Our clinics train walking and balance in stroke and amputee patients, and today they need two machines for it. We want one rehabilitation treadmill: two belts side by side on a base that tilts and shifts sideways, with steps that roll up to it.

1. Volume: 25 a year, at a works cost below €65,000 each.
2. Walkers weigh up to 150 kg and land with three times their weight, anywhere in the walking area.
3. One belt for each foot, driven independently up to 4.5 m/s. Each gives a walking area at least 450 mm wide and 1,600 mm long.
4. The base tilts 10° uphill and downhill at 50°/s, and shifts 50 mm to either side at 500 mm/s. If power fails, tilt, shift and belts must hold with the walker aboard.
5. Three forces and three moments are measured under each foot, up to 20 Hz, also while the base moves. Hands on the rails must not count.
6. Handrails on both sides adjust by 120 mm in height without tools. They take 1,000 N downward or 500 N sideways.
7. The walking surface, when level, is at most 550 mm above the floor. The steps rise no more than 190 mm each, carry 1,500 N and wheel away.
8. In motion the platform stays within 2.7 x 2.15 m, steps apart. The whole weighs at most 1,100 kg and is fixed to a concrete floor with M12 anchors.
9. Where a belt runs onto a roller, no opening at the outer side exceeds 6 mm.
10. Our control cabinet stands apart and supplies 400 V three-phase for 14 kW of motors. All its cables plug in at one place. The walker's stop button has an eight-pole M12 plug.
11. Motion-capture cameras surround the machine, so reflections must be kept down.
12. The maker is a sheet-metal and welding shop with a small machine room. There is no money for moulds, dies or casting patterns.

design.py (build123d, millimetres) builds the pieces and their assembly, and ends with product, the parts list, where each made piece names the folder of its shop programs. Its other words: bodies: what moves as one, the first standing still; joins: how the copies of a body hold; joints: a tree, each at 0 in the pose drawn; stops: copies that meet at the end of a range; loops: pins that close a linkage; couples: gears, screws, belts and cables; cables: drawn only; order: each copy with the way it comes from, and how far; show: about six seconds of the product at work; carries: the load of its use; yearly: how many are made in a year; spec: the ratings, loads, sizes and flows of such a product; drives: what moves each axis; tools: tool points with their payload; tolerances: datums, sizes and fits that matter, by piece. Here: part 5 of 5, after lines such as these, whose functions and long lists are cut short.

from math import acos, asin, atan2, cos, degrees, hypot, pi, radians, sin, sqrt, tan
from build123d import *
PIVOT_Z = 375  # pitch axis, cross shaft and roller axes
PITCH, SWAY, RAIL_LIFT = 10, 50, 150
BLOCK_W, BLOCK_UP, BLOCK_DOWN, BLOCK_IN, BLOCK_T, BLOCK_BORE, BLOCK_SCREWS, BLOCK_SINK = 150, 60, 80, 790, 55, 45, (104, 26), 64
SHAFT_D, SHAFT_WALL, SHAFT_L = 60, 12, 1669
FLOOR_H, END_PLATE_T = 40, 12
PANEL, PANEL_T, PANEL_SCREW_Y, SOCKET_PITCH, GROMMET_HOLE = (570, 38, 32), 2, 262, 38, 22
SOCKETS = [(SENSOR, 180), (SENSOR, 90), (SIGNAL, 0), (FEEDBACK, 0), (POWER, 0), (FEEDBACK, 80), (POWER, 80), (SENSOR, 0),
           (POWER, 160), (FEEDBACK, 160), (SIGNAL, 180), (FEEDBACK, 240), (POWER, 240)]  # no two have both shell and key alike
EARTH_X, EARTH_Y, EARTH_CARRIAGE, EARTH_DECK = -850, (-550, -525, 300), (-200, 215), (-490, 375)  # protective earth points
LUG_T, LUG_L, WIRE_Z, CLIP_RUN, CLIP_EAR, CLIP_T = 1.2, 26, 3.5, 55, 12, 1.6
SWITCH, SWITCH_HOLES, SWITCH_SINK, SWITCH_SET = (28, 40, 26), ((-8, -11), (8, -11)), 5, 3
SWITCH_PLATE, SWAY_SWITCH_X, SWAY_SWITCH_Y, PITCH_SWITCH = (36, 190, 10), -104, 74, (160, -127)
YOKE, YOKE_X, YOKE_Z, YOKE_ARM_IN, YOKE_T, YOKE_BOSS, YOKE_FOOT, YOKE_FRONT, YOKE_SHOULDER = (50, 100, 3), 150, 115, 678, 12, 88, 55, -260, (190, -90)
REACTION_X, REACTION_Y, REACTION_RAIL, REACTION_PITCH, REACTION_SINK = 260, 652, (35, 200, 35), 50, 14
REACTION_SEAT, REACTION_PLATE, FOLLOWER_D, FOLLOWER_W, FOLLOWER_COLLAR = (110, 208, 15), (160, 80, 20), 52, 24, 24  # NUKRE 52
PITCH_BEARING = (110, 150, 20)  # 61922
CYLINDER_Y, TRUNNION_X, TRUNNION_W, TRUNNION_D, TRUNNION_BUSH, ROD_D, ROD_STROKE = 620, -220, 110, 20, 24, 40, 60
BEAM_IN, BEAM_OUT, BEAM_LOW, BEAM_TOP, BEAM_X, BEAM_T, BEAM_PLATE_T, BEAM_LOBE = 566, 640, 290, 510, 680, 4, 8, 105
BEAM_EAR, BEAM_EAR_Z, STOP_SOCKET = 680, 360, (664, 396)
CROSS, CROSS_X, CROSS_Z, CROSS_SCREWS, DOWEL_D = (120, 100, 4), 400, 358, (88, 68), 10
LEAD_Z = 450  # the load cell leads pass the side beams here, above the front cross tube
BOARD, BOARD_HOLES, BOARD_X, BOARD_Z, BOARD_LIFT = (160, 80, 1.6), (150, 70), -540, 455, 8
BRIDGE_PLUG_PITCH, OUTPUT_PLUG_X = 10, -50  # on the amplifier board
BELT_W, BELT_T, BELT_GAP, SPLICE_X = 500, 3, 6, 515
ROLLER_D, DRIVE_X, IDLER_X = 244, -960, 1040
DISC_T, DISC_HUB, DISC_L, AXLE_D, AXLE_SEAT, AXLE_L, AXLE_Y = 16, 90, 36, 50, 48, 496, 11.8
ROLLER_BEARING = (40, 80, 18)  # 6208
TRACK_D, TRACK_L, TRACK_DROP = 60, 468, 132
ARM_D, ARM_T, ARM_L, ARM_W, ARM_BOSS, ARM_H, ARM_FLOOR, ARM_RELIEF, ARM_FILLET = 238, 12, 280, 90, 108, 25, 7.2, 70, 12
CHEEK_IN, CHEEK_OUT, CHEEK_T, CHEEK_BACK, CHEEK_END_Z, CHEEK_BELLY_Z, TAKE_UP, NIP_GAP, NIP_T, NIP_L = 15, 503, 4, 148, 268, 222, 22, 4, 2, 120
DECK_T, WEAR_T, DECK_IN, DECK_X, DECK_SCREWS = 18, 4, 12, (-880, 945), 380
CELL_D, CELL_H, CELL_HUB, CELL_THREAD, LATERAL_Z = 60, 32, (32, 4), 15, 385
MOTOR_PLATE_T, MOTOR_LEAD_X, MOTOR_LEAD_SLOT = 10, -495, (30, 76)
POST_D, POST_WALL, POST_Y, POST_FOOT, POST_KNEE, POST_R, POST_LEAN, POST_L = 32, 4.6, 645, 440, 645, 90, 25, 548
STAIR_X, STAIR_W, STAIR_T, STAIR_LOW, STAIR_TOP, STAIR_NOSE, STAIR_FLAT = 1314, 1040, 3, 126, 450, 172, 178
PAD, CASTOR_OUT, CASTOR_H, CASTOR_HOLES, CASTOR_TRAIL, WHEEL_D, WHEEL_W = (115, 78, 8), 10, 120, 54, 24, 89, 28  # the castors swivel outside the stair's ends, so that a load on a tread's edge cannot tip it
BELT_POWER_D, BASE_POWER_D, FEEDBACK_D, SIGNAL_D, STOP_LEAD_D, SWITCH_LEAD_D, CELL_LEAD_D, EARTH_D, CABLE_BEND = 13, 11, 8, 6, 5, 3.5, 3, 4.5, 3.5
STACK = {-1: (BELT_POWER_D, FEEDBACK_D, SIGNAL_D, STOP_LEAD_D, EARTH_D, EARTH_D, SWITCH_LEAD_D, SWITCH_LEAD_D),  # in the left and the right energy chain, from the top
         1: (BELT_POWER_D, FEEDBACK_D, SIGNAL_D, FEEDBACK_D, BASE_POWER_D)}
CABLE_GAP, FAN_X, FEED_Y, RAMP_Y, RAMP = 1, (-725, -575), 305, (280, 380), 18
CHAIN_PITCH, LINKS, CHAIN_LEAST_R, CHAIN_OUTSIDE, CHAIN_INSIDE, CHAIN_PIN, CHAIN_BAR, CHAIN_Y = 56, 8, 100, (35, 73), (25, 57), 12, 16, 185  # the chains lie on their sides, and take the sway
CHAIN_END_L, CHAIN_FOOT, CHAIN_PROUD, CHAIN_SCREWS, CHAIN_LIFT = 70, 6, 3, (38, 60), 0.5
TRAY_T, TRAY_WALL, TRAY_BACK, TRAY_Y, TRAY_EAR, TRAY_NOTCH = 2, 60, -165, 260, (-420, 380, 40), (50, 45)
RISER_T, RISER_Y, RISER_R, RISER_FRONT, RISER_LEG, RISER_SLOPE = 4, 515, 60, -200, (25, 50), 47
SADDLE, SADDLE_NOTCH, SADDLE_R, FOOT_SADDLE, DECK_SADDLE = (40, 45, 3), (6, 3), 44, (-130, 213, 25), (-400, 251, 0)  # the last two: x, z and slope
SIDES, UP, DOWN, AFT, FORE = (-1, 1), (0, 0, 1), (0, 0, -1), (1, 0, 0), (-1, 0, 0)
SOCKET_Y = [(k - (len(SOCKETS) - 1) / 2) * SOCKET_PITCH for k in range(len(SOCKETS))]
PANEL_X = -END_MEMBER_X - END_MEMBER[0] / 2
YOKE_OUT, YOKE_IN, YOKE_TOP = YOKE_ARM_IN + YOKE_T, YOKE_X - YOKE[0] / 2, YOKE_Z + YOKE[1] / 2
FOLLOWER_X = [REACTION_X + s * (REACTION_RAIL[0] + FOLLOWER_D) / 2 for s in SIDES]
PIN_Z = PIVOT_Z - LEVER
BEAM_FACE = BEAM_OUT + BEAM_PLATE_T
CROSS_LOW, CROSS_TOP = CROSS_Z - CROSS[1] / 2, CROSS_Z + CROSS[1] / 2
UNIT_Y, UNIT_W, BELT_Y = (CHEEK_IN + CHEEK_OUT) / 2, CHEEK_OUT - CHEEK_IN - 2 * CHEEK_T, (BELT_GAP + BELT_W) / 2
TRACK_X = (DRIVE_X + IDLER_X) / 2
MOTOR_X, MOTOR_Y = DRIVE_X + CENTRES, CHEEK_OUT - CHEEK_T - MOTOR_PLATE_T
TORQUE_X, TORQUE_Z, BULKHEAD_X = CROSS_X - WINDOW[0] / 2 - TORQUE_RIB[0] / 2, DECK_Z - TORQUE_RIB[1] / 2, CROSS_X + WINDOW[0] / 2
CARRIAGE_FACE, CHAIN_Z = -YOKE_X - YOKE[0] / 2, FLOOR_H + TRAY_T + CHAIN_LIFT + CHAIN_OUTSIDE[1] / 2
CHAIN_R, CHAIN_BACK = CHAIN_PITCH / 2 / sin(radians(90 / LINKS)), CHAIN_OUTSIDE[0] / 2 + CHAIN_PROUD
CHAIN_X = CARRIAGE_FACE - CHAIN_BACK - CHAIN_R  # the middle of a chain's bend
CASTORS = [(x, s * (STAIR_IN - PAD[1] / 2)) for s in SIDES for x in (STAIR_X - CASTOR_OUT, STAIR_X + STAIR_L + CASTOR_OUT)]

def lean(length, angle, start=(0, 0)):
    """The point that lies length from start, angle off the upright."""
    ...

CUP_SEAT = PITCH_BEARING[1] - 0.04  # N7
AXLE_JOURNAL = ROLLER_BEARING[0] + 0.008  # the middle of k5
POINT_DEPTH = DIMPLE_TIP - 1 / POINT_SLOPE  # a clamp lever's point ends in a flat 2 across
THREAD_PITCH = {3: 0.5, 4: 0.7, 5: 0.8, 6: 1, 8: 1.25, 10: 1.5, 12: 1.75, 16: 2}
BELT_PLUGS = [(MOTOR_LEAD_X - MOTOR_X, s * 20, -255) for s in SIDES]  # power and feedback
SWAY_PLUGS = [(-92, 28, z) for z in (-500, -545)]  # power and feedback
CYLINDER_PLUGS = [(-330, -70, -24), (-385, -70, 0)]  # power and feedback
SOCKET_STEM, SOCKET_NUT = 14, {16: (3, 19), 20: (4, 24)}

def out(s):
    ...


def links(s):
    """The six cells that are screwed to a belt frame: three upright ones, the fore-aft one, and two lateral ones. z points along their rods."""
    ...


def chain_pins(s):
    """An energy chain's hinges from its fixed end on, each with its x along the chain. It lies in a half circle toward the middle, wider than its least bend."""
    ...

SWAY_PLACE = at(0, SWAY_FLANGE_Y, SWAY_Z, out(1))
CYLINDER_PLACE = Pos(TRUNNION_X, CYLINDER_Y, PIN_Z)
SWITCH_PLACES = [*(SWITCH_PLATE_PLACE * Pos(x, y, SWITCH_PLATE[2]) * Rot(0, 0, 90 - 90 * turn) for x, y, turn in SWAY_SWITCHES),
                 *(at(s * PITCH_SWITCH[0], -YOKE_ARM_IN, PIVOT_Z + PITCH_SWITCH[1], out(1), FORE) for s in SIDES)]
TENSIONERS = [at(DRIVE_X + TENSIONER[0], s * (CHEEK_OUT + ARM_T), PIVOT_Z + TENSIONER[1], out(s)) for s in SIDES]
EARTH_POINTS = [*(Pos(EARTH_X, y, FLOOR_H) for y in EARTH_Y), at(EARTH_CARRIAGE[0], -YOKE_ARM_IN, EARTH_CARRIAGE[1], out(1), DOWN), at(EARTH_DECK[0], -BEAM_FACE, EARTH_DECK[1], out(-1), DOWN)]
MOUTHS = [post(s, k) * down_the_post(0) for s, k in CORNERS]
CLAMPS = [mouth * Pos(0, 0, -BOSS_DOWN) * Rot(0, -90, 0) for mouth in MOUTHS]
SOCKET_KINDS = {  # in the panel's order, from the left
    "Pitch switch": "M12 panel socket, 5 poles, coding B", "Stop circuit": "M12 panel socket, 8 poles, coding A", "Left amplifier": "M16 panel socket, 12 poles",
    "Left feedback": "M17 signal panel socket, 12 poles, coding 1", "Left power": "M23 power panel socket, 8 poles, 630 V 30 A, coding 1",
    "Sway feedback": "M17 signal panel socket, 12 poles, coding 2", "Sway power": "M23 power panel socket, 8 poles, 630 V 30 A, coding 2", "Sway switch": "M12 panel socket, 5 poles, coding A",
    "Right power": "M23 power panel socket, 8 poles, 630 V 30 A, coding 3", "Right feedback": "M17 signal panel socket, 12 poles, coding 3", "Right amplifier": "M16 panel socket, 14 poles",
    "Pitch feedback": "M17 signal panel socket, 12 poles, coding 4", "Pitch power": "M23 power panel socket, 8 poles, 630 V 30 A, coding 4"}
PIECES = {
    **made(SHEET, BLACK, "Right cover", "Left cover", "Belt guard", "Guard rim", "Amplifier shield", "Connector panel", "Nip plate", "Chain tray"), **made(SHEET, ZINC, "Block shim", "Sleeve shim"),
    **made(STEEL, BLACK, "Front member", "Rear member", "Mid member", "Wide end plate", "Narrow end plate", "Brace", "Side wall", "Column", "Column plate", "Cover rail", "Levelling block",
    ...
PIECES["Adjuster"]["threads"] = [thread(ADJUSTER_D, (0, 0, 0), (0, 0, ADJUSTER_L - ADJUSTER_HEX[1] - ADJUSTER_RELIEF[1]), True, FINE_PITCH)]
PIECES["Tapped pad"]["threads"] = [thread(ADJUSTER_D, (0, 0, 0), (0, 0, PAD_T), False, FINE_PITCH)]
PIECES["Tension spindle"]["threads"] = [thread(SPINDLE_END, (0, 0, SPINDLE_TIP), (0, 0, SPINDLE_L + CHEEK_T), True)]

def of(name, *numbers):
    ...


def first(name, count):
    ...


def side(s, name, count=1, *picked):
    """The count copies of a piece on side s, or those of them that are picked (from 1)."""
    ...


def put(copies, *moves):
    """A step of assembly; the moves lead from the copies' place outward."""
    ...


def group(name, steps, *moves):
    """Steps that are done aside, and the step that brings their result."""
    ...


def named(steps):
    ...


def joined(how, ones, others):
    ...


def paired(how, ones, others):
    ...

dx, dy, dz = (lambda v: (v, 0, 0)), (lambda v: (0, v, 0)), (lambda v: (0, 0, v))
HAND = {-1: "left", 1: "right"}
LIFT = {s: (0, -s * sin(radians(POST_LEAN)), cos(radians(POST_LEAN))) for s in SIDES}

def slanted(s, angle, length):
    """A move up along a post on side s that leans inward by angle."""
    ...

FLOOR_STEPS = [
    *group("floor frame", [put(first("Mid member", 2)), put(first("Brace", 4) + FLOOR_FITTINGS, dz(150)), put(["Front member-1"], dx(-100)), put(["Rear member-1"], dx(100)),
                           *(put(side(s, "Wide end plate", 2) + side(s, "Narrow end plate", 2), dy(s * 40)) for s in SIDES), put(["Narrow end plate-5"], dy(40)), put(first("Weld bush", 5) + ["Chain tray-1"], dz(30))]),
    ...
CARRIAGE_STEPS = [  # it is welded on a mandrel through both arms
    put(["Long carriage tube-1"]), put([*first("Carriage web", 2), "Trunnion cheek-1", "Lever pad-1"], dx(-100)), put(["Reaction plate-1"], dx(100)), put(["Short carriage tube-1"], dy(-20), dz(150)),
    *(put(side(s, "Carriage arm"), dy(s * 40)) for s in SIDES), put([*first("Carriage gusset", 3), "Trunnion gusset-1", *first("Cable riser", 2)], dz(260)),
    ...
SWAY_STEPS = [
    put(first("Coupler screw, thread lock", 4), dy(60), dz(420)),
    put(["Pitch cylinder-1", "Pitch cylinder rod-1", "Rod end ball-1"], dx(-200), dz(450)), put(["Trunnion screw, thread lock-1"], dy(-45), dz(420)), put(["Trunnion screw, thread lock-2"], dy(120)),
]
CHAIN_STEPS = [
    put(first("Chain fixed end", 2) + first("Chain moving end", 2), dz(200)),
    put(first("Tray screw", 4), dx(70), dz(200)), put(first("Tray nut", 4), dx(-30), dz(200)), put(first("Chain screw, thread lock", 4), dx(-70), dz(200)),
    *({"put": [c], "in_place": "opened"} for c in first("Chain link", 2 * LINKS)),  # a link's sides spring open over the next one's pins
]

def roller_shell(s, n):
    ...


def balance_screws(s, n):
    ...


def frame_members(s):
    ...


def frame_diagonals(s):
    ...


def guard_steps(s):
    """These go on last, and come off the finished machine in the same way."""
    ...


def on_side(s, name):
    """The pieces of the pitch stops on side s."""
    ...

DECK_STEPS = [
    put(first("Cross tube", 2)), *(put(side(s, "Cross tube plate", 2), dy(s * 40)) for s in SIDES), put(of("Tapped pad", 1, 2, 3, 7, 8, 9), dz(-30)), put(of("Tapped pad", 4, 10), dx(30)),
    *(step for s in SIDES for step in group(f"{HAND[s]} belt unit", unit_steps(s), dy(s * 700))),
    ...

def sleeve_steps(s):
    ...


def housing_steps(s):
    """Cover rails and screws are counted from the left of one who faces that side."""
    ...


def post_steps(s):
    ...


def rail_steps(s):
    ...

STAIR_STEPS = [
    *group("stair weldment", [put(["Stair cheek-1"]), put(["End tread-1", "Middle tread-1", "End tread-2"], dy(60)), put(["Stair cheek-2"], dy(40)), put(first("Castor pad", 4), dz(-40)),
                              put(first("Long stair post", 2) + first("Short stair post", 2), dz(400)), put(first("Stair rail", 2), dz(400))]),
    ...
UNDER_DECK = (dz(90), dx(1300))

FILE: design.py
ORDER = [
    *FLOOR_STEPS, *group("sway carriage", CARRIAGE_STEPS, dz(200)), *SWAY_STEPS, *CHAIN_STEPS, *group("deck", DECK_STEPS, dz(450)),
    *(step for s in SIDES for step in sleeve_steps(s)), put(["Cross shaft-1"], dy(-1600)),
    put(["Lever pin-1"], dy(200)), put(["Pin washer-1"], dy(-110), *UNDER_DECK), put(["Pin nut-1"], dy(-110), *UNDER_DECK),
    *(step for s in SIDES for step in housing_steps(s)), *(step for s in SIDES for step in post_steps(s)),
    *(step for s in SIDES for step in (*group(f"{HAND[s]} handrail", rail_steps(s), slanted(s, POST_LEAN, 560)), put(side(s, "Lift stop screw, thread lock", 2), dx(s * 60)),
                                       put(side(s, "Clamp lever", 2), slanted(s, POST_LEAN - 90, 700)))),
    *(step for s in SIDES for step in guard_steps(s)),
    *group("stair", STAIR_STEPS, dx(300)),
]


def roller_copies(s, n):
    return side(s, "Drive shaft" if n == 1 else "Idler shaft") + roller_shell(s, n) + side(s, "Roller disc", 4, 2 * n - 1, 2 * n) + side(s, "Roller bearing inner ring", 4, 2 * n - 1, 2 * n) + balance_screws(s, n)


TURNING = {name: copies for s in SIDES for name, copies in (
    (f"{HAND[s]} drive roller", roller_copies(s, 1) + side(s, "Lagging") + side(s, "Key", 2, 2) + side(s, "Roller pulley") + side(s, "Pulley washer") + side(s, "Pulley screw, thread lock")),
    (f"{HAND[s]} idler", roller_copies(s, 2)),
    (f"{HAND[s]} tracking roller", side(s, "Tracking roller")),
    (f"{HAND[s]} tensioner", side(s, "Tensioner pulley")),
    (f"{HAND[s]} rotor", side(s, "Belt motor rotor") + side(s, "Key", 2, 1) + side(s, "Motor pulley") + side(s, "Pulley set screw, thread lock")))}
PITCH_RINGS, FOLLOWER_RINGS, LINERS = first("Pitch bearing inner ring", 2), first("Cam follower ring", 2), first("Post liner", 4)

BODIES = {
    "base": ["Front member-1"],
    "carriage": [*(c for c in named(CARRIAGE_STEPS) if c not in FOLLOWER_RINGS), *(c for s in SIDES for c in named(sleeve_steps(s))), *PITCH_RINGS,
                 "Sway cylinder rod-1", "Rod coupler, thread lock-1", *first("Coupler screw, thread lock", 4), *first("Chain moving end", 2), *first("Chain screw, thread lock", 4)],
    **{f"{HAND[s]} chain link {n}": [c] for s in SIDES for n, c in enumerate(side(s, "Chain link", LINKS), 1)},
    **{f"reaction roller {n}": [c] for n, c in enumerate(FOLLOWER_RINGS, 1)},
    "deck": [*(c for c in named(DECK_STEPS) if c not in PITCH_RINGS and not any(c in copies for copies in TURNING.values())),
             *(c for s in SIDES for c in named(post_steps(s) + guard_steps(s))), *LINERS, *first("Lift stop screw, thread lock", 4), "Rod end ball-1", "Lever pin-1", "Pin washer-1", "Pin nut-1"],
    "cylinder": ["Pitch cylinder-1", *first("Trunnion screw, thread lock", 2)],
    "cylinder rod": ["Pitch cylinder rod-1"],
    **TURNING,
    **{f"{HAND[s]} handrail": [c for c in named(rail_steps(s)) if c not in LINERS] for s in SIDES},
    **{f"clamp {n}": of("Clamp lever", n) for n in range(1, 5)},
    "stair": [c for c in named(STAIR_STEPS) if not c.startswith(("Castor fork", "Castor wheel"))],
    **{f"castor {part} {n}": of(f"Castor {part}", n) for n in range(1, 5) for part in ("fork", "wheel")},
}

# Welds are MAG fillets, stitched on sheet; the stainless slide bars are TIG welded.
JOINS = [
    *paired("weld", ["Front member-1", "Rear member-1"] * 2, first("Wide end plate", 4)), *paired("weld", first("Mid member", 2) * 2, first("Narrow end plate", 4)),
    *paired("weld", ["Front member-1", "Rear member-1"] * 2, first("Brace", 4)), *paired("weld", first("Mid member", 2) * 2, first("Brace", 4)),
    *joined("weld", first("Mid member", 2), ["Sway bracket-1", "Stop plate-1"]), ["Mid member-1", "Switch plate-1", "weld"], *joined("weld", ["Reaction seat-1"], ["Mid member-2", "Narrow end plate-5"]),
    ["Narrow end plate-4", "Narrow end plate-5", "weld"], *joined("weld", ["Front member-1"], first("Weld bush", 5)),
    *joined("stake", first("Panel rivet nut", 2), ["Front member-1"]), *joined("snap", ["Front member-1"], first("Floor grommet", 2 * len(SOCKETS))),  # rivet nuts are upset behind the wall with pliers
    *joined("weld", ["Long carriage tube-1", "Short carriage tube-1"], ["Carriage arm-1", *first("Carriage web", 2), "Trunnion cheek-1"]),
    *joined("weld", ["Long carriage tube-1"], ["Carriage arm-2", "Lever pad-1", "Reaction plate-1"]), ["Carriage arm-2", "Reaction plate-1", "weld"],
    *paired("weld", first("Carriage gusset", 3) * 2, ["Short carriage tube-1", "Long carriage tube-1", "Long carriage tube-1", *of("Carriage arm", 1, 1, 2)]),
    *joined("weld", ["Trunnion gusset-1"], ["Trunnion cheek-1", "Carriage arm-2"]),
    ["Trunnion bush-1", "Trunnion cheek-1", "press"], ["Trunnion bush-2", "Carriage arm-2", "press"],
    *paired("weld", first("Cross tube", 2) * 2, first("Cross tube plate", 4)), *paired("press", of("Cross tube plate", 1, 1, 2, 2, 3, 3, 4, 4), first("Beam dowel", 8)),
    *joined("weld", ["Lever foot-1"], ["Beam channel-2", "Beam plate-2", *first("Pitch lever", 2)]),
    *joined("weld", ["Chain tray-1"], ["Mid member-1", *of("Brace", 1, 3)]), *joined("stake", first("Chain rivet nut", 4), ["Short carriage tube-1"]),
    *(join for s in SIDES for join in (
        *joined("weld", side(s, "Side wall"), side(s, "Column") + side(s, "Column plate", 2) + side(s, "Cover rail", 4) + side(s, "Levelling block", 2) + on_side(s, "Stop stool")),
        *joined("weld", side(s, "Column"), side(s, "Column plate", 2)),
        *joined("press", side(s, "Sleeve"), side(s, "Pitch bearing inner ring")),  # a push fit, kept by the collar
        *joined("press", side(s, "Pitch bearing housing"), side(s, "Pitch bearing outer ring")), *paired("weld", of("Cross tube", 1, 2, 2, 2) + side(s, "Beam plate") * 2, side(s, "Tapped pad", 6)),
        *joined("weld", side(s, "Beam channel") + side(s, "Beam plate"), on_side(s, "Buffer foot")),
        *joined("weld", side(s, "Beam channel"), side(s, "Beam plate") + side(s, "Beam end", 2) + side(s, "Cable bracket")),
        *joined("weld", side(s, "Beam plate"), side(s, "Beam end", 2) + side(s, "Footboard bracket", 2)),
        *paired("weld", side(s, "Beam end", 2) * 2, side(s, "Outrigger", 2) + side(s, "Post socket", 2)),
        *joined("snap", side(s, "Beam channel"), side(s, "Beam grommet")), *joined("snap", side(s, "Beam plate"), side(s, "Plate grommet")),
        *joined("weld", side(s, "Inner cheek") + side(s, "Outer cheek"), frame_members(s)), *paired("weld", side(s, "Torque rib", 2, 1, 2, 2), side(s, "Link pad", 2) + side(s, "Thrust pad")),
        *paired("weld", side(s, "Bridge", 3) * 2, side(s, "Torque rib", 2, 1, 2, 2) + side(s, "Front bulkhead") + side(s, "Rear bulkhead") * 2),
        *paired("weld", frame_diagonals(s) * 2, side(s, "Rib", 2, 1) + side(s, "Torque rib", 2, 1) + side(s, "Rear bulkhead") + side(s, "Front bulkhead") + side(s, "Torque rib", 2, 2) + side(s, "Rib", 2, 2)),
        *joined("weld", side(s, "Motor plate"), side(s, "Outer cheek") + side(s, "Front bulkhead") + side(s, "Rib", 2, 1)),
        *joined("weld", side(s, "Outer cheek"), side(s, "Jack block") + side(s, "Guard end") + side(s, "Arm guide", 4, 3, 4)), *joined("weld", side(s, "Inner cheek"), side(s, "Arm guide", 4, 1, 2)),
        *paired("weld", side(s, "Tension spindle"), side(s, "Tension cam")),
        *joined("weld", side(s, "Cable riser"), ["Short carriage tube-1", *side(s, "Cable saddle", 4, 1, 2, 3)]), *paired("weld", side(s, "Cable bracket"), side(s, "Cable saddle", 4, 4)),
        *paired("stake", side(s, "Deck rivet nut", 8), [c for k in SIDES for c in (side(s, "Rib", 2, 1) + side(s, "Torque rib", 2) + side(s, "Rib", 2, 2))[::k]]),
        *paired("glue", side(s, "Drive tube"), side(s, "Lagging")), *paired("press", side(s, "Lower post", 2) * 2, side(s, "Post liner", 2) + side(s, "Rest pin", 2)),
        *(join for n, shaft in ((1, "Drive shaft"), (2, "Idler shaft")) for join in (
            *joined("press", side(s, shaft), side(s, "Roller disc", 4, 2 * n) + side(s, "Roller bearing inner ring", 4, 2 * n - 1, 2 * n)),  # the outer disc goes on hot
            *joined("glue", side(s, shaft), side(s, "Roller disc", 4, 2 * n - 1)), *joined("glue", roller_shell(s, n), side(s, "Roller disc", 4, 2 * n - 1, 2 * n)))),  # retaining compound
        *paired("weld", side(s, "Belt guard"), side(s, "Guard rim")), *paired("weld", side(s, "Lower post", 2), side(s, "Clamp boss", 2)), *paired("weld", side(s, "Upper post", 2), side(s, "Slide bar", 2)),
        *joined("weld", side(s, "Handrail"), side(s, "Upper post", 2)), *joined("press", side(s, "Handrail"), side(s, "Handrail cap", 2)),
        *joined("weld", side(s, "Stair cheek"), ["End tread-1", "Middle tread-1", "End tread-2", *side(s, "Castor pad", 2)]),
        *paired("weld", (side(s, "Long stair post") + side(s, "Short stair post")) * 3, first("End tread", 2) + side(s, "Castor pad", 2) + side(s, "Stair rail") * 2),
        *joined("press", side(s, "Stair rail"), side(s, "Stair rail cap", 2)))),
]


def hinge(name, on, moves, point, axis=out(1), **more):
    return {"name": name, "type": "hinge", "on": on, "moves": moves, "at": list(point), "axis": list(axis), **more}


def slide(name, on, moves, point, axis, span, **more):
    return {**hinge(name, on, moves, point, axis, range=list(span), **more), "type": "slide"}


CLAMP_OPEN = round(360 * POINT_DEPTH / THREAD_PITCH[10])  # a clamp lever's point is then out of its dimple, and bears on the round of the bar
CLAMP_OFF = 20 * 360
CHAIN_TURN = round(2 * degrees(asin(CHAIN_PITCH / 2 / CHAIN_LEAST_R)), 1)  # a link's hinge turns from straight to this
JOINTS = [
    slide("sway", "base", "carriage", (0, 0, PIVOT_Z), out(1), (-SWAY, SWAY)),
    *(hinge(f"reaction roller {n}", "carriage", f"reaction roller {n}", (x, REACTION_Y, YOKE_FOOT - FOLLOWER_W / 2), UP) for n, x in enumerate(FOLLOWER_X, 1)),
    *(hinge(f"{HAND[s]} chain hinge {n}", f"{HAND[s]} chain link {n - 1}" if n > 1 else "base", f"{HAND[s]} chain link {n}", pin.position, (0, 0, s), limp=True, range=[-laid_at, CHAIN_TURN - laid_at])
      for s in SIDES for n, pin in enumerate(chain_pins(s)[:-1], 1) for laid_at in [(180 if n > 1 else 90) / LINKS]),
    hinge("pitch", "carriage", "deck", (0, 0, PIVOT_Z), range=[-PITCH, PITCH]),
    hinge("cylinder swing", "carriage", "cylinder", (TRUNNION_X, CYLINDER_Y, PIN_Z)),
    slide("cylinder stroke", "cylinder", "cylinder rod", (TRUNNION_X, CYLINDER_Y, PIN_Z), AFT, (-ROD_STROKE, ROD_STROKE)),
    *(joint for s in SIDES for joint in (
        hinge(f"{HAND[s]} belt", "deck", f"{HAND[s]} drive roller", (DRIVE_X, s * UNIT_Y, PIVOT_Z)),
        hinge(f"{HAND[s]} idler", "deck", f"{HAND[s]} idler", (IDLER_X, s * UNIT_Y, PIVOT_Z)),
        hinge(f"{HAND[s]} tracking roller", "deck", f"{HAND[s]} tracking roller", (TRACK_X, s * UNIT_Y, PIVOT_Z - TRACK_DROP)),
        hinge(f"{HAND[s]} rotor", "deck", f"{HAND[s]} rotor", (MOTOR_X, s * UNIT_Y, PIVOT_Z)),
        hinge(f"{HAND[s]} tensioner", "deck", f"{HAND[s]} tensioner", TENSIONERS[s > 0].position),
        slide(f"{HAND[s]} handrail height", "deck", f"{HAND[s]} handrail", MOUTHS[s + 1].position, LIFT[s], (0, RAIL_LIFT),
              holds_by=side(s, "Clamp lever", 2, 1) + side(s, "Slide bar", 2, 1), after={f"clamp {n + s + 1}": CLAMP_OPEN for n in (1, 2)}))),  # set from dimple to dimple, at both posts alike
    *({**hinge(f"clamp {n}", "deck", f"clamp {n}", place.position, Plane(place).z_dir, range=[0, CLAMP_OFF], pitch=THREAD_PITCH[10], comes_out=True), "type": "screw"} for n, place in enumerate(CLAMPS, 1)),
    slide("stair", "base", "stair", (STAIR_X, 0, 0), AFT, (0, 600), loose=True),  # it has no guide: it stands there on braked castors and is wheeled away
    *(joint for n, (x, y) in enumerate(CASTORS, 1) for joint in (
        hinge(f"castor swivel {n}", "stair", f"castor fork {n}", (x, y, CASTOR_H), UP), hinge(f"castor wheel {n}", f"castor fork {n}", f"castor wheel {n}", (x + CASTOR_TRAIL, y, WHEEL_D / 2)))),
]


def station(body, point, way):
    return [body, [round(v, 1) for v in point], [round(v, 3) for v in way]]


def laid(body, r, *points):
    """A cable that is tied to body along straight runs between points, with bends of radius r."""
    points = [Vector(p) for p in points]  # the ties are left off
    ways = [(b - a).normalized() for a, b in zip(points, points[1:])]
    stations = [(points[0], ways[0])]
    for corner, come, go in zip(points[1:], ways, ways[1:]):
        back = r * tan(radians(come.get_angle(go)) / 2)
        stations += [(corner - come * back, come), (corner + go * back, go)]
    return [station(body, p, way) for p, way in stations + [(points[-1], ways[-1])]]


def cable(d, *runs):
    """Each run is a body and its points; from one run to the next the cable hangs free."""
    return {"d": d, "finish": "black rubber", "through": [stop for body, *points in runs for stop in laid(body, CABLE_BEND * d, *points)]}


def on_floor(name, x, aside=0):
    """From a socket of the panel through its grommet, and on to x."""
    return [(u, SOCKET_Y[list(SOCKET_KINDS).index(name)] + aside, FLOOR_H / 2) for u in (PANEL_X - PANEL[2] + SOCKET_STEM, x)]


def stacked(s, k):
    """How far cable k of side s lies below its chain's inner top, and as far outside its riser."""
    return sum(STACK[s][:k]) + STACK[s][k] / 2 + (k + 1) * CABLE_GAP


def lane_y(s, k):
    return s * (RISER_Y + SADDLE_NOTCH[1] / 2 + stacked(s, k))


def on_tube(s, k, y):
    """Where that cable lies on the face of the front carriage tube."""
    return (CARRIAGE_FACE - STACK[s][k] / 2, y, CHAIN_Z + CHAIN_INSIDE[1] / 2 - stacked(s, k) + RAMP)


def on_saddle(s, k, saddle, x):
    """Where it passes x, in line with a saddle."""
    u, z, slope = saddle
    return (x, lane_y(s, k), z + (x - u) * tan(radians(slope)) + STACK[s][k] / 2 / cos(radians(slope)))


def swayed(s, k, floor, r, *carriage):
    """From its points on the floor frame through the energy chain, which keeps the thickest cable's bend over 7.5 diameters, and along the carriage's tube to its points there, with bends of radius r."""
    z, fixed, moving, end = on_tube(s, k, 0)[2] - RAMP, CHAIN_X - CHAIN_R, CHAIN_X + CHAIN_R, s * (CHAIN_Y + CHAIN_END_L)
    route = cable(STACK[s][k], ["base", *floor, (FAN_X[1], s * FEED_Y, z), (fixed, s * FEED_Y, z), (fixed, end, z)])
    for n, pin in enumerate(chain_pins(s)[:-1], 1):
        x, y, _ = (pin * Pos(CHAIN_PITCH / 2, 0, 0)).position
        route["through"].append(station(f"{HAND[s]} chain link {n}", (x, y, z), Plane(pin).x_dir))
    route["through"] += laid("carriage", r, (moving, end, z), (moving, s * RAMP_Y[0], z), on_tube(s, k, s * RAMP_Y[1]), *carriage)
    return route


def then(route, *run):
    """A cable hangs free from the end of its route to a further run."""
    return {**route, "through": route["through"] + cable(route["d"], run)["through"]}


def to_deck(s, k, floor, rise_x, *points):
    """Up behind the riser and round the cross shaft. A free span to the side beam's saddle takes the pitch alone, with bends over 12 diameters; the cable runs on to rise_x."""
    y, r = lane_y(s, k), SADDLE_R + STACK[s][k] / 2
    foot, leave = on_tube(s, k, y), lean(SADDLE[0], -90 - RISER_SLOPE, lean(r, -RISER_SLOPE, (0, PIVOT_Z)))
    riser = [foot, *(on_saddle(s, k, FOOT_SADDLE, x) for x in (foot[0], r)), *((x, y, PIVOT_Z + r) for x in (r, -r * tan(radians(RISER_SLOPE / 2)))), (leave[0], y, leave[1])]
    return then(swayed(s, k, floor, CABLE_BEND * BELT_POWER_D, *riser), "deck", *(on_saddle(s, k, DECK_SADDLE, x) for x in (DECK_SADDLE[0] + SADDLE[0] / 2, rise_x)), *points)


def belt_motor_cable(s, k, kind):
    _, up, back = BELT_PLUGS[k]
    return to_deck(s, k, on_floor(f"{HAND[s].title()} {kind}", FAN_X[0]), MOTOR_LEAD_X, *((MOTOR_LEAD_X, y, PIVOT_Z + up) for y in (lane_y(s, k), s * (MOTOR_Y + back))))


BOARD_FACE, GAP_Y = BEAM_FACE + BOARD_LIFT + BOARD[2], CHEEK_OUT + 5


def amplifier_cable(s):
    x, y, z, over = -CROSS_X - CROSS[0] / 2 - 12, s * (BEAM_IN - 28), LEAD_Z + 4.5, s * (BOARD_FACE + 10)
    return to_deck(s, 2, on_floor(f"{HAND[s].title()} amplifier", FAN_X[0]), x, (x, lane_y(s, 2), CROSS_LOW), (x, y, CROSS_TOP), (x, y, z), (-CROSS_X, y, z), (-CROSS_X, over, z),
                   (BOARD_X + OUTPUT_PLUG_X, over, BOARD_Z))


def stop_lead():
    """It turns outward behind the belt guard, beside the earth wire."""
    (u, _, w), x, (y, z) = on_saddle(-1, 3, DECK_SADDLE, EARTH_DECK[0] - 8), -BEAM_X + 120, STOP_SOCKET
    return to_deck(-1, 3, on_floor("Stop circuit", FAN_X[0]), u, (u, -y, w), (x, -y, w), (x, -y, z), (SOCKET_STEM - BEAM_X - BEAM_PLATE_T, -y, z))


def cell_leads(s):
    """From each cell's gland out through a window of the cheek, forward between cheek and side beam, and straight through the beam to its plug on the amplifier board."""
    front, inner, outer, fore_aft, *lateral = (tuple((link * Pos(CELL_D / 2 + 4, 0, CELL_THREAD)).position) for link in links(1))
    dodge = lambda p, x, z: [p, (p[0], p[1] + 12, p[2]), (x, p[1] + 36, z)]
    drop = lambda p, x, z: [p, (*p[:2], z), (x, p[1] + 50, z)]
    over, under, high, low = CROSS_TOP + 10, CROSS_Z - 26, LEAD_Z - 0.5, LEAD_Z - 3.8  # through the windows, and in two rows through the grommets
    ways = [(drop(lateral[0], 20 - TORQUE_X, under), 16, -1.7, low), (dodge(fore_aft, TORQUE_X - 26, under), 20, 1.7, low), (dodge(front, -CROSS_X - 4.8, over), 9, -4.8, high),
            (dodge(outer, CROSS_X, over), 4, -1.6, high), (dodge(inner, CROSS_X + CROSS[0] / 2, over), 8, 1.6, high), (drop(lateral[1], 20 + TORQUE_X, under), 12, 4.8, high)]
    routes = []
    for k, (start, off, aside, z) in enumerate(ways):
        (u, _, w), lane, x, y = start[-1], GAP_Y + off, aside - CROSS_X, BOARD_FACE + 2.5
        edge, plug = BOARD_X + BOARD[0] / 2, BOARD_Z + (k - 2.5) * BRIDGE_PLUG_PITCH
        forward = [(u, lane, z), (x, lane, z)] if u > x + 1 else [(x, lane + 20, z)]
        routes.append([*start, (u, lane, w), *forward, (x, y + aside, z), (edge + 40, y + aside, z), (edge + 12, y, plug), (edge, y, plug)])
    return [cable(CELL_LEAD_D, ["deck", *((x, s * y, z) for x, y, z in route)]) for route in routes]


def sway_cable(name, d, x, plug):
    end = tuple((SWAY_PLACE * Pos(plug)).position)
    return cable(d, ["base", *on_floor(name, x), (x, -330, FLOOR_H / 2), (x, -400, end[2]), (x, *end[1:]), end])


def cylinder_cable(name, k, plug):
    """It sways with the carriage. A free quarter turn near the trunnions takes the cylinder's swing of one degree."""
    x, y, z = (CYLINDER_PLACE * Pos(plug)).position
    return then(swayed(1, k, on_floor(name, FAN_X[0]), CABLE_BEND * BELT_POWER_D, on_tube(1, k, RAMP_Y[1] + 20)), "cylinder", (TRUNNION_X - 110, y, z), (x, y, z))


def sway_switch_lead(s):
    """Under the chain tray, up through its notch, and along the top of the mid member."""
    (x, y, z), aside = SWITCH_PLACES[s > 0].position + Vector(-SWITCH[0] / 2, 0, 6), 2.5 * s
    notch, run, top = TRAY_NOTCH[0] / 4 + aside, TRAY_BACK + 12 - aside, FLOOR_H + TRAY_T + 2
    return cable(SWITCH_LEAD_D, ["base", *on_floor("Sway switch", -280, aside), (-215, notch, FLOOR_H / 2), (-190, notch, top), (run, notch, top), (run, y, top), (x, y, z)])


def pitch_switch_lead(s):
    """To the end of the front carriage tube, and through the gussets' clipped corners."""
    k, x, top = 6 + (s > 0), s * PITCH_SWITCH[0], YOKE_TOP + 5
    face, y, z = on_tube(-1, k, 8 - YOKE_ARM_IN - 2.5 * s)
    return swayed(-1, k, on_floor("Pitch switch", FAN_X[0], -2.5 * s), CABLE_BEND * SWITCH_LEAD_D,
                  (face, y, z), (face, y, top), (x, y, top + 25 * (s < 0)), (x, y, PIVOT_Z + PITCH_SWITCH[1] - SWITCH[1] / 2))


def lug_end(n, run=0):
    return tuple((EARTH_POINTS[n - 1] * Pos(LUG_L + run, 0, WIRE_Z)).position)


def earth_wires():
    """6 mm2, each from a stud of its own on the floor frame through the left chain: one to the carriage, and one to the carrier."""
    floor = lambda lug: [lug_end(lug), lug_end(lug, 2 * CLIP_RUN)]
    (x, y, _), (u, v, _), z, w = lug_end(4), lug_end(5), on_tube(-1, 5, 0)[2], on_saddle(-1, 4, DECK_SADDLE, 0)[2]
    wires = [swayed(-1, 5, floor(1), CABLE_BEND * EARTH_D, on_tube(-1, 5, y + 80), (x, y + 35, z), (x, y, z), lug_end(4)), to_deck(-1, 4, floor(2), u, (u, v, w), lug_end(5))]
    return [{**wire, "finish": "green rubber"} for wire in wires]


# The control cabinet stands apart and takes three-phase 400 V, 30 A, through its isolator and a 32 A breaker; each rail has its own fuse there.
# Each lead from it has a plug that fits one socket of the panel only. Its rails:
#   560 V DC bus, 30 A, with braking resistors. It feeds four servo drives, each through a power socket, with its encoder on a feedback socket:
#     left and right belt drive, 10 A, 26 A peak: cable 4G2.5 + 2x1 to the belt motor and its brake
#     sway drive, 4.5 A, 13 A peak: cable 4G1.5 + 2x1 to the sway cylinder's motor and its brake
#     pitch drive, 6.5 A, 18 A peak: cable 4G1.5 + 2x1 to the pitch cylinder's motor and its brake
#   24 V, 10 A, from the mains supply and a battery module through a redundancy diode, so that either keeps it up: the drives' controls; the stop circuit;
#     the sway and pitch limit switches, which trip at 51.5 mm and 10.2 degrees and go to their drive's limit inputs; each drive's brake output, 1 A, on a fuse of its own
#   12 V, 0.5 A, linear: the amplifier boards. Each excites six load cells at 5 V and returns their signals to the cabinet's converter, with the three of its accelerometer,
#     from which the cabinet works out the deck's own inertia forces and takes them off the readings.
# If the mains fails, the drives run the belts down on a ramp of 1 m/s2 from a 10 kJ storage module on the bus; without it they let them coast. A belt's brake is only applied at rest.
# Should one close through a broken core, its drive overpowers it (10 N m against 28.6) and ramps down.
# The stop circuit has two channels. It runs from the cabinet's safety relay through the panel to the socket on the left side beam, where the walker's clip-on stop button plugs in;
# without that button the circuit is open and nothing runs. The operator's button and the harness switch plug into the cabinet; all three are accessories
# The relay ramps the belts down, then cuts all four drives through their safe torque off inputs and drops the brakes. Each power cable's earth core bonds its motor, and so each belt frame.
# The cabinet's earth conductor ends in earth lug 3 on the floor frame; two wires lead on from there to the carriage and the carrier, so that no bearing carries fault current.
CABLES = [
    *(belt_motor_cable(s, k, kind) for s in SIDES for k, kind in enumerate(("power", "feedback"))),
    sway_cable("Sway power", BASE_POWER_D, -215, SWAY_PLUGS[0]), sway_cable("Sway feedback", FEEDBACK_D, -235, SWAY_PLUGS[1]),
    cylinder_cable("Pitch power", 4, CYLINDER_PLUGS[0]), cylinder_cable("Pitch feedback", 3, CYLINDER_PLUGS[1]),
    *(sway_switch_lead(s) for s in SIDES), *(pitch_switch_lead(s) for s in SIDES), stop_lead(),
    *(amplifier_cable(s) for s in SIDES), *(lead for s in SIDES for lead in cell_leads(s)), *earth_wires(),
]

product = {
    "name": "Split-belt gait rehabilitation treadmill on a pitch and sway base",
    "yearly": 25,
    "pieces": PIECES,
    "bodies": BODIES,
    "joins": JOINS,
    "joints": JOINTS,
    "stops": [{"joint": f"{HAND[s]} handrail height", "at": lift, "between": side(s, "Bar glide", 2, 1) + side(s, stop, 2, 1)}
              for s in SIDES for lift, stop in ((0, "Rest pin"), (RAIL_LIFT, "Lift stop screw, thread lock"))],
    "loops": [{"between": ["cylinder rod", "deck"], "at": [0, CYLINDER_Y, PIN_Z], "axis": list(out(1))},
              *({"between": [f"{HAND[s]} chain link {LINKS}", "carriage"], "at": list(chain_pins(s)[-1].position), "axis": list(UP)} for s in SIDES)],
    "couples": [
        *({"follows": f"reaction roller {n}", "drive": "sway", "between": [c, "Reaction rail-1"], "friction": True} for n, c in enumerate(FOLLOWER_RINGS, 1)),
        *(couple for s in SIDES for couple in (
            {"follows": f"{HAND[s]} rotor", "drive": f"{HAND[s]} belt", "between": side(s, "Motor pulley") + side(s, "Roller pulley"), "belt": side(s, "Toothed belt")[0]},
            {"follows": f"{HAND[s]} tensioner", "drive": f"{HAND[s]} belt", "between": side(s, "Tensioner pulley") + side(s, "Roller pulley"), "belt": side(s, "Toothed belt")[0]},
            {"follows": f"{HAND[s]} idler", "drive": f"{HAND[s]} belt", "between": side(s, "Roller tube") + side(s, "Lagging"), "belt": side(s, "Walking belt")[0]},
            {"follows": f"{HAND[s]} tracking roller", "drive": f"{HAND[s]} belt", "between": side(s, "Tracking roller") + side(s, "Lagging"), "belt": side(s, "Walking belt")[0]})),
    ],
    "drives": [
        {"joint": "sway", "by": ["Sway cylinder-1", "Sway cylinder rod-1"], "rated": 3500, "peak": 9000, "speed": 500, "brake": True},
        {"joint": "pitch", "by": ["Pitch cylinder-1", "Pitch cylinder rod-1"], "rated": 2800, "peak": 5000, "speed": 50, "brake": True},
        *({"joint": f"{HAND[s]} belt", "by": side(s, "Belt motor") + side(s, "Belt motor rotor"), "rated": 100, "peak": 250, "speed": 2300, "brake": True} for s in SIDES),
    ],
    "tools": [{"on": "Walking belt-1", "at": [DECK_X[0], -BELT_Y, PIVOT_Z + ROLLER_D / 2 + BELT_T], "payload_kg": 150}],
    "cables": CABLES,
    "order": ORDER,
    "show": [
        {"move": {"left belt": 540, "right belt": 540}, "seconds": 1, "steady": True},
        {"move": {"left belt": 1260, "right belt": 1260, "pitch": PITCH}, "seconds": 1.5},
        {"move": {"left belt": 1620, "right belt": 1980, "pitch": 0, "sway": SWAY}, "seconds": 1},
        {"move": {"left belt": 2340, "right belt": 2520, "pitch": -PITCH, "sway": -SWAY}, "seconds": 1.5},
        {"move": {"left belt": 2880, "right belt": 2880, "pitch": 0, "sway": 0}, "seconds": 1},
    ],
    "carries": [{"on": ["Slider deck-1"], "newtons": 4500}, {"on": ["Middle tread-1"], "newtons": 1500}, {"on": ["Footboard-1"], "newtons": 1500}, {"on": ["Handrail-1"], "newtons": 1000},
                {"on": ["Handrail-2"], "newtons": 500, "way": list(out(1))}],
    "tolerances": {
        **{name: {"general": "ISO 2768-mK", "features": [{"at": [ROLLER_BEARING[1] / 2, 0, ARM_H - 8], "size": "H7", "ra": 1.6}]} for name in ("Roller arm", "Idler arm", "Drive arm")},
        **{name: {"general": "ISO 2768-mK", "features": [{"at": [-AXLE_JOURNAL / 2, 0, z], "size": "js5", "ra": 0.8} for z in (9, AXLE_L - 9)]} for name in ("Drive shaft", "Idler shaft")},
        "Pitch bearing housing": {"general": "ISO 2768-mK", "features": [{"at": [CUP_SEAT / 2, 0, PITCH_BEARING[2] / 2], "size": "JS7", "ra": 1.6}]},
        "End block": {"general": "ISO 2768-mK", "features": [{"at": [SHAFT_D / 2 + 0.01, 0, BLOCK_T - 20], "size": "H7", "ra": 1.6}]},
    },
    "spec": {"grams": 824000, "volts": 400, "watts": 14000},
}
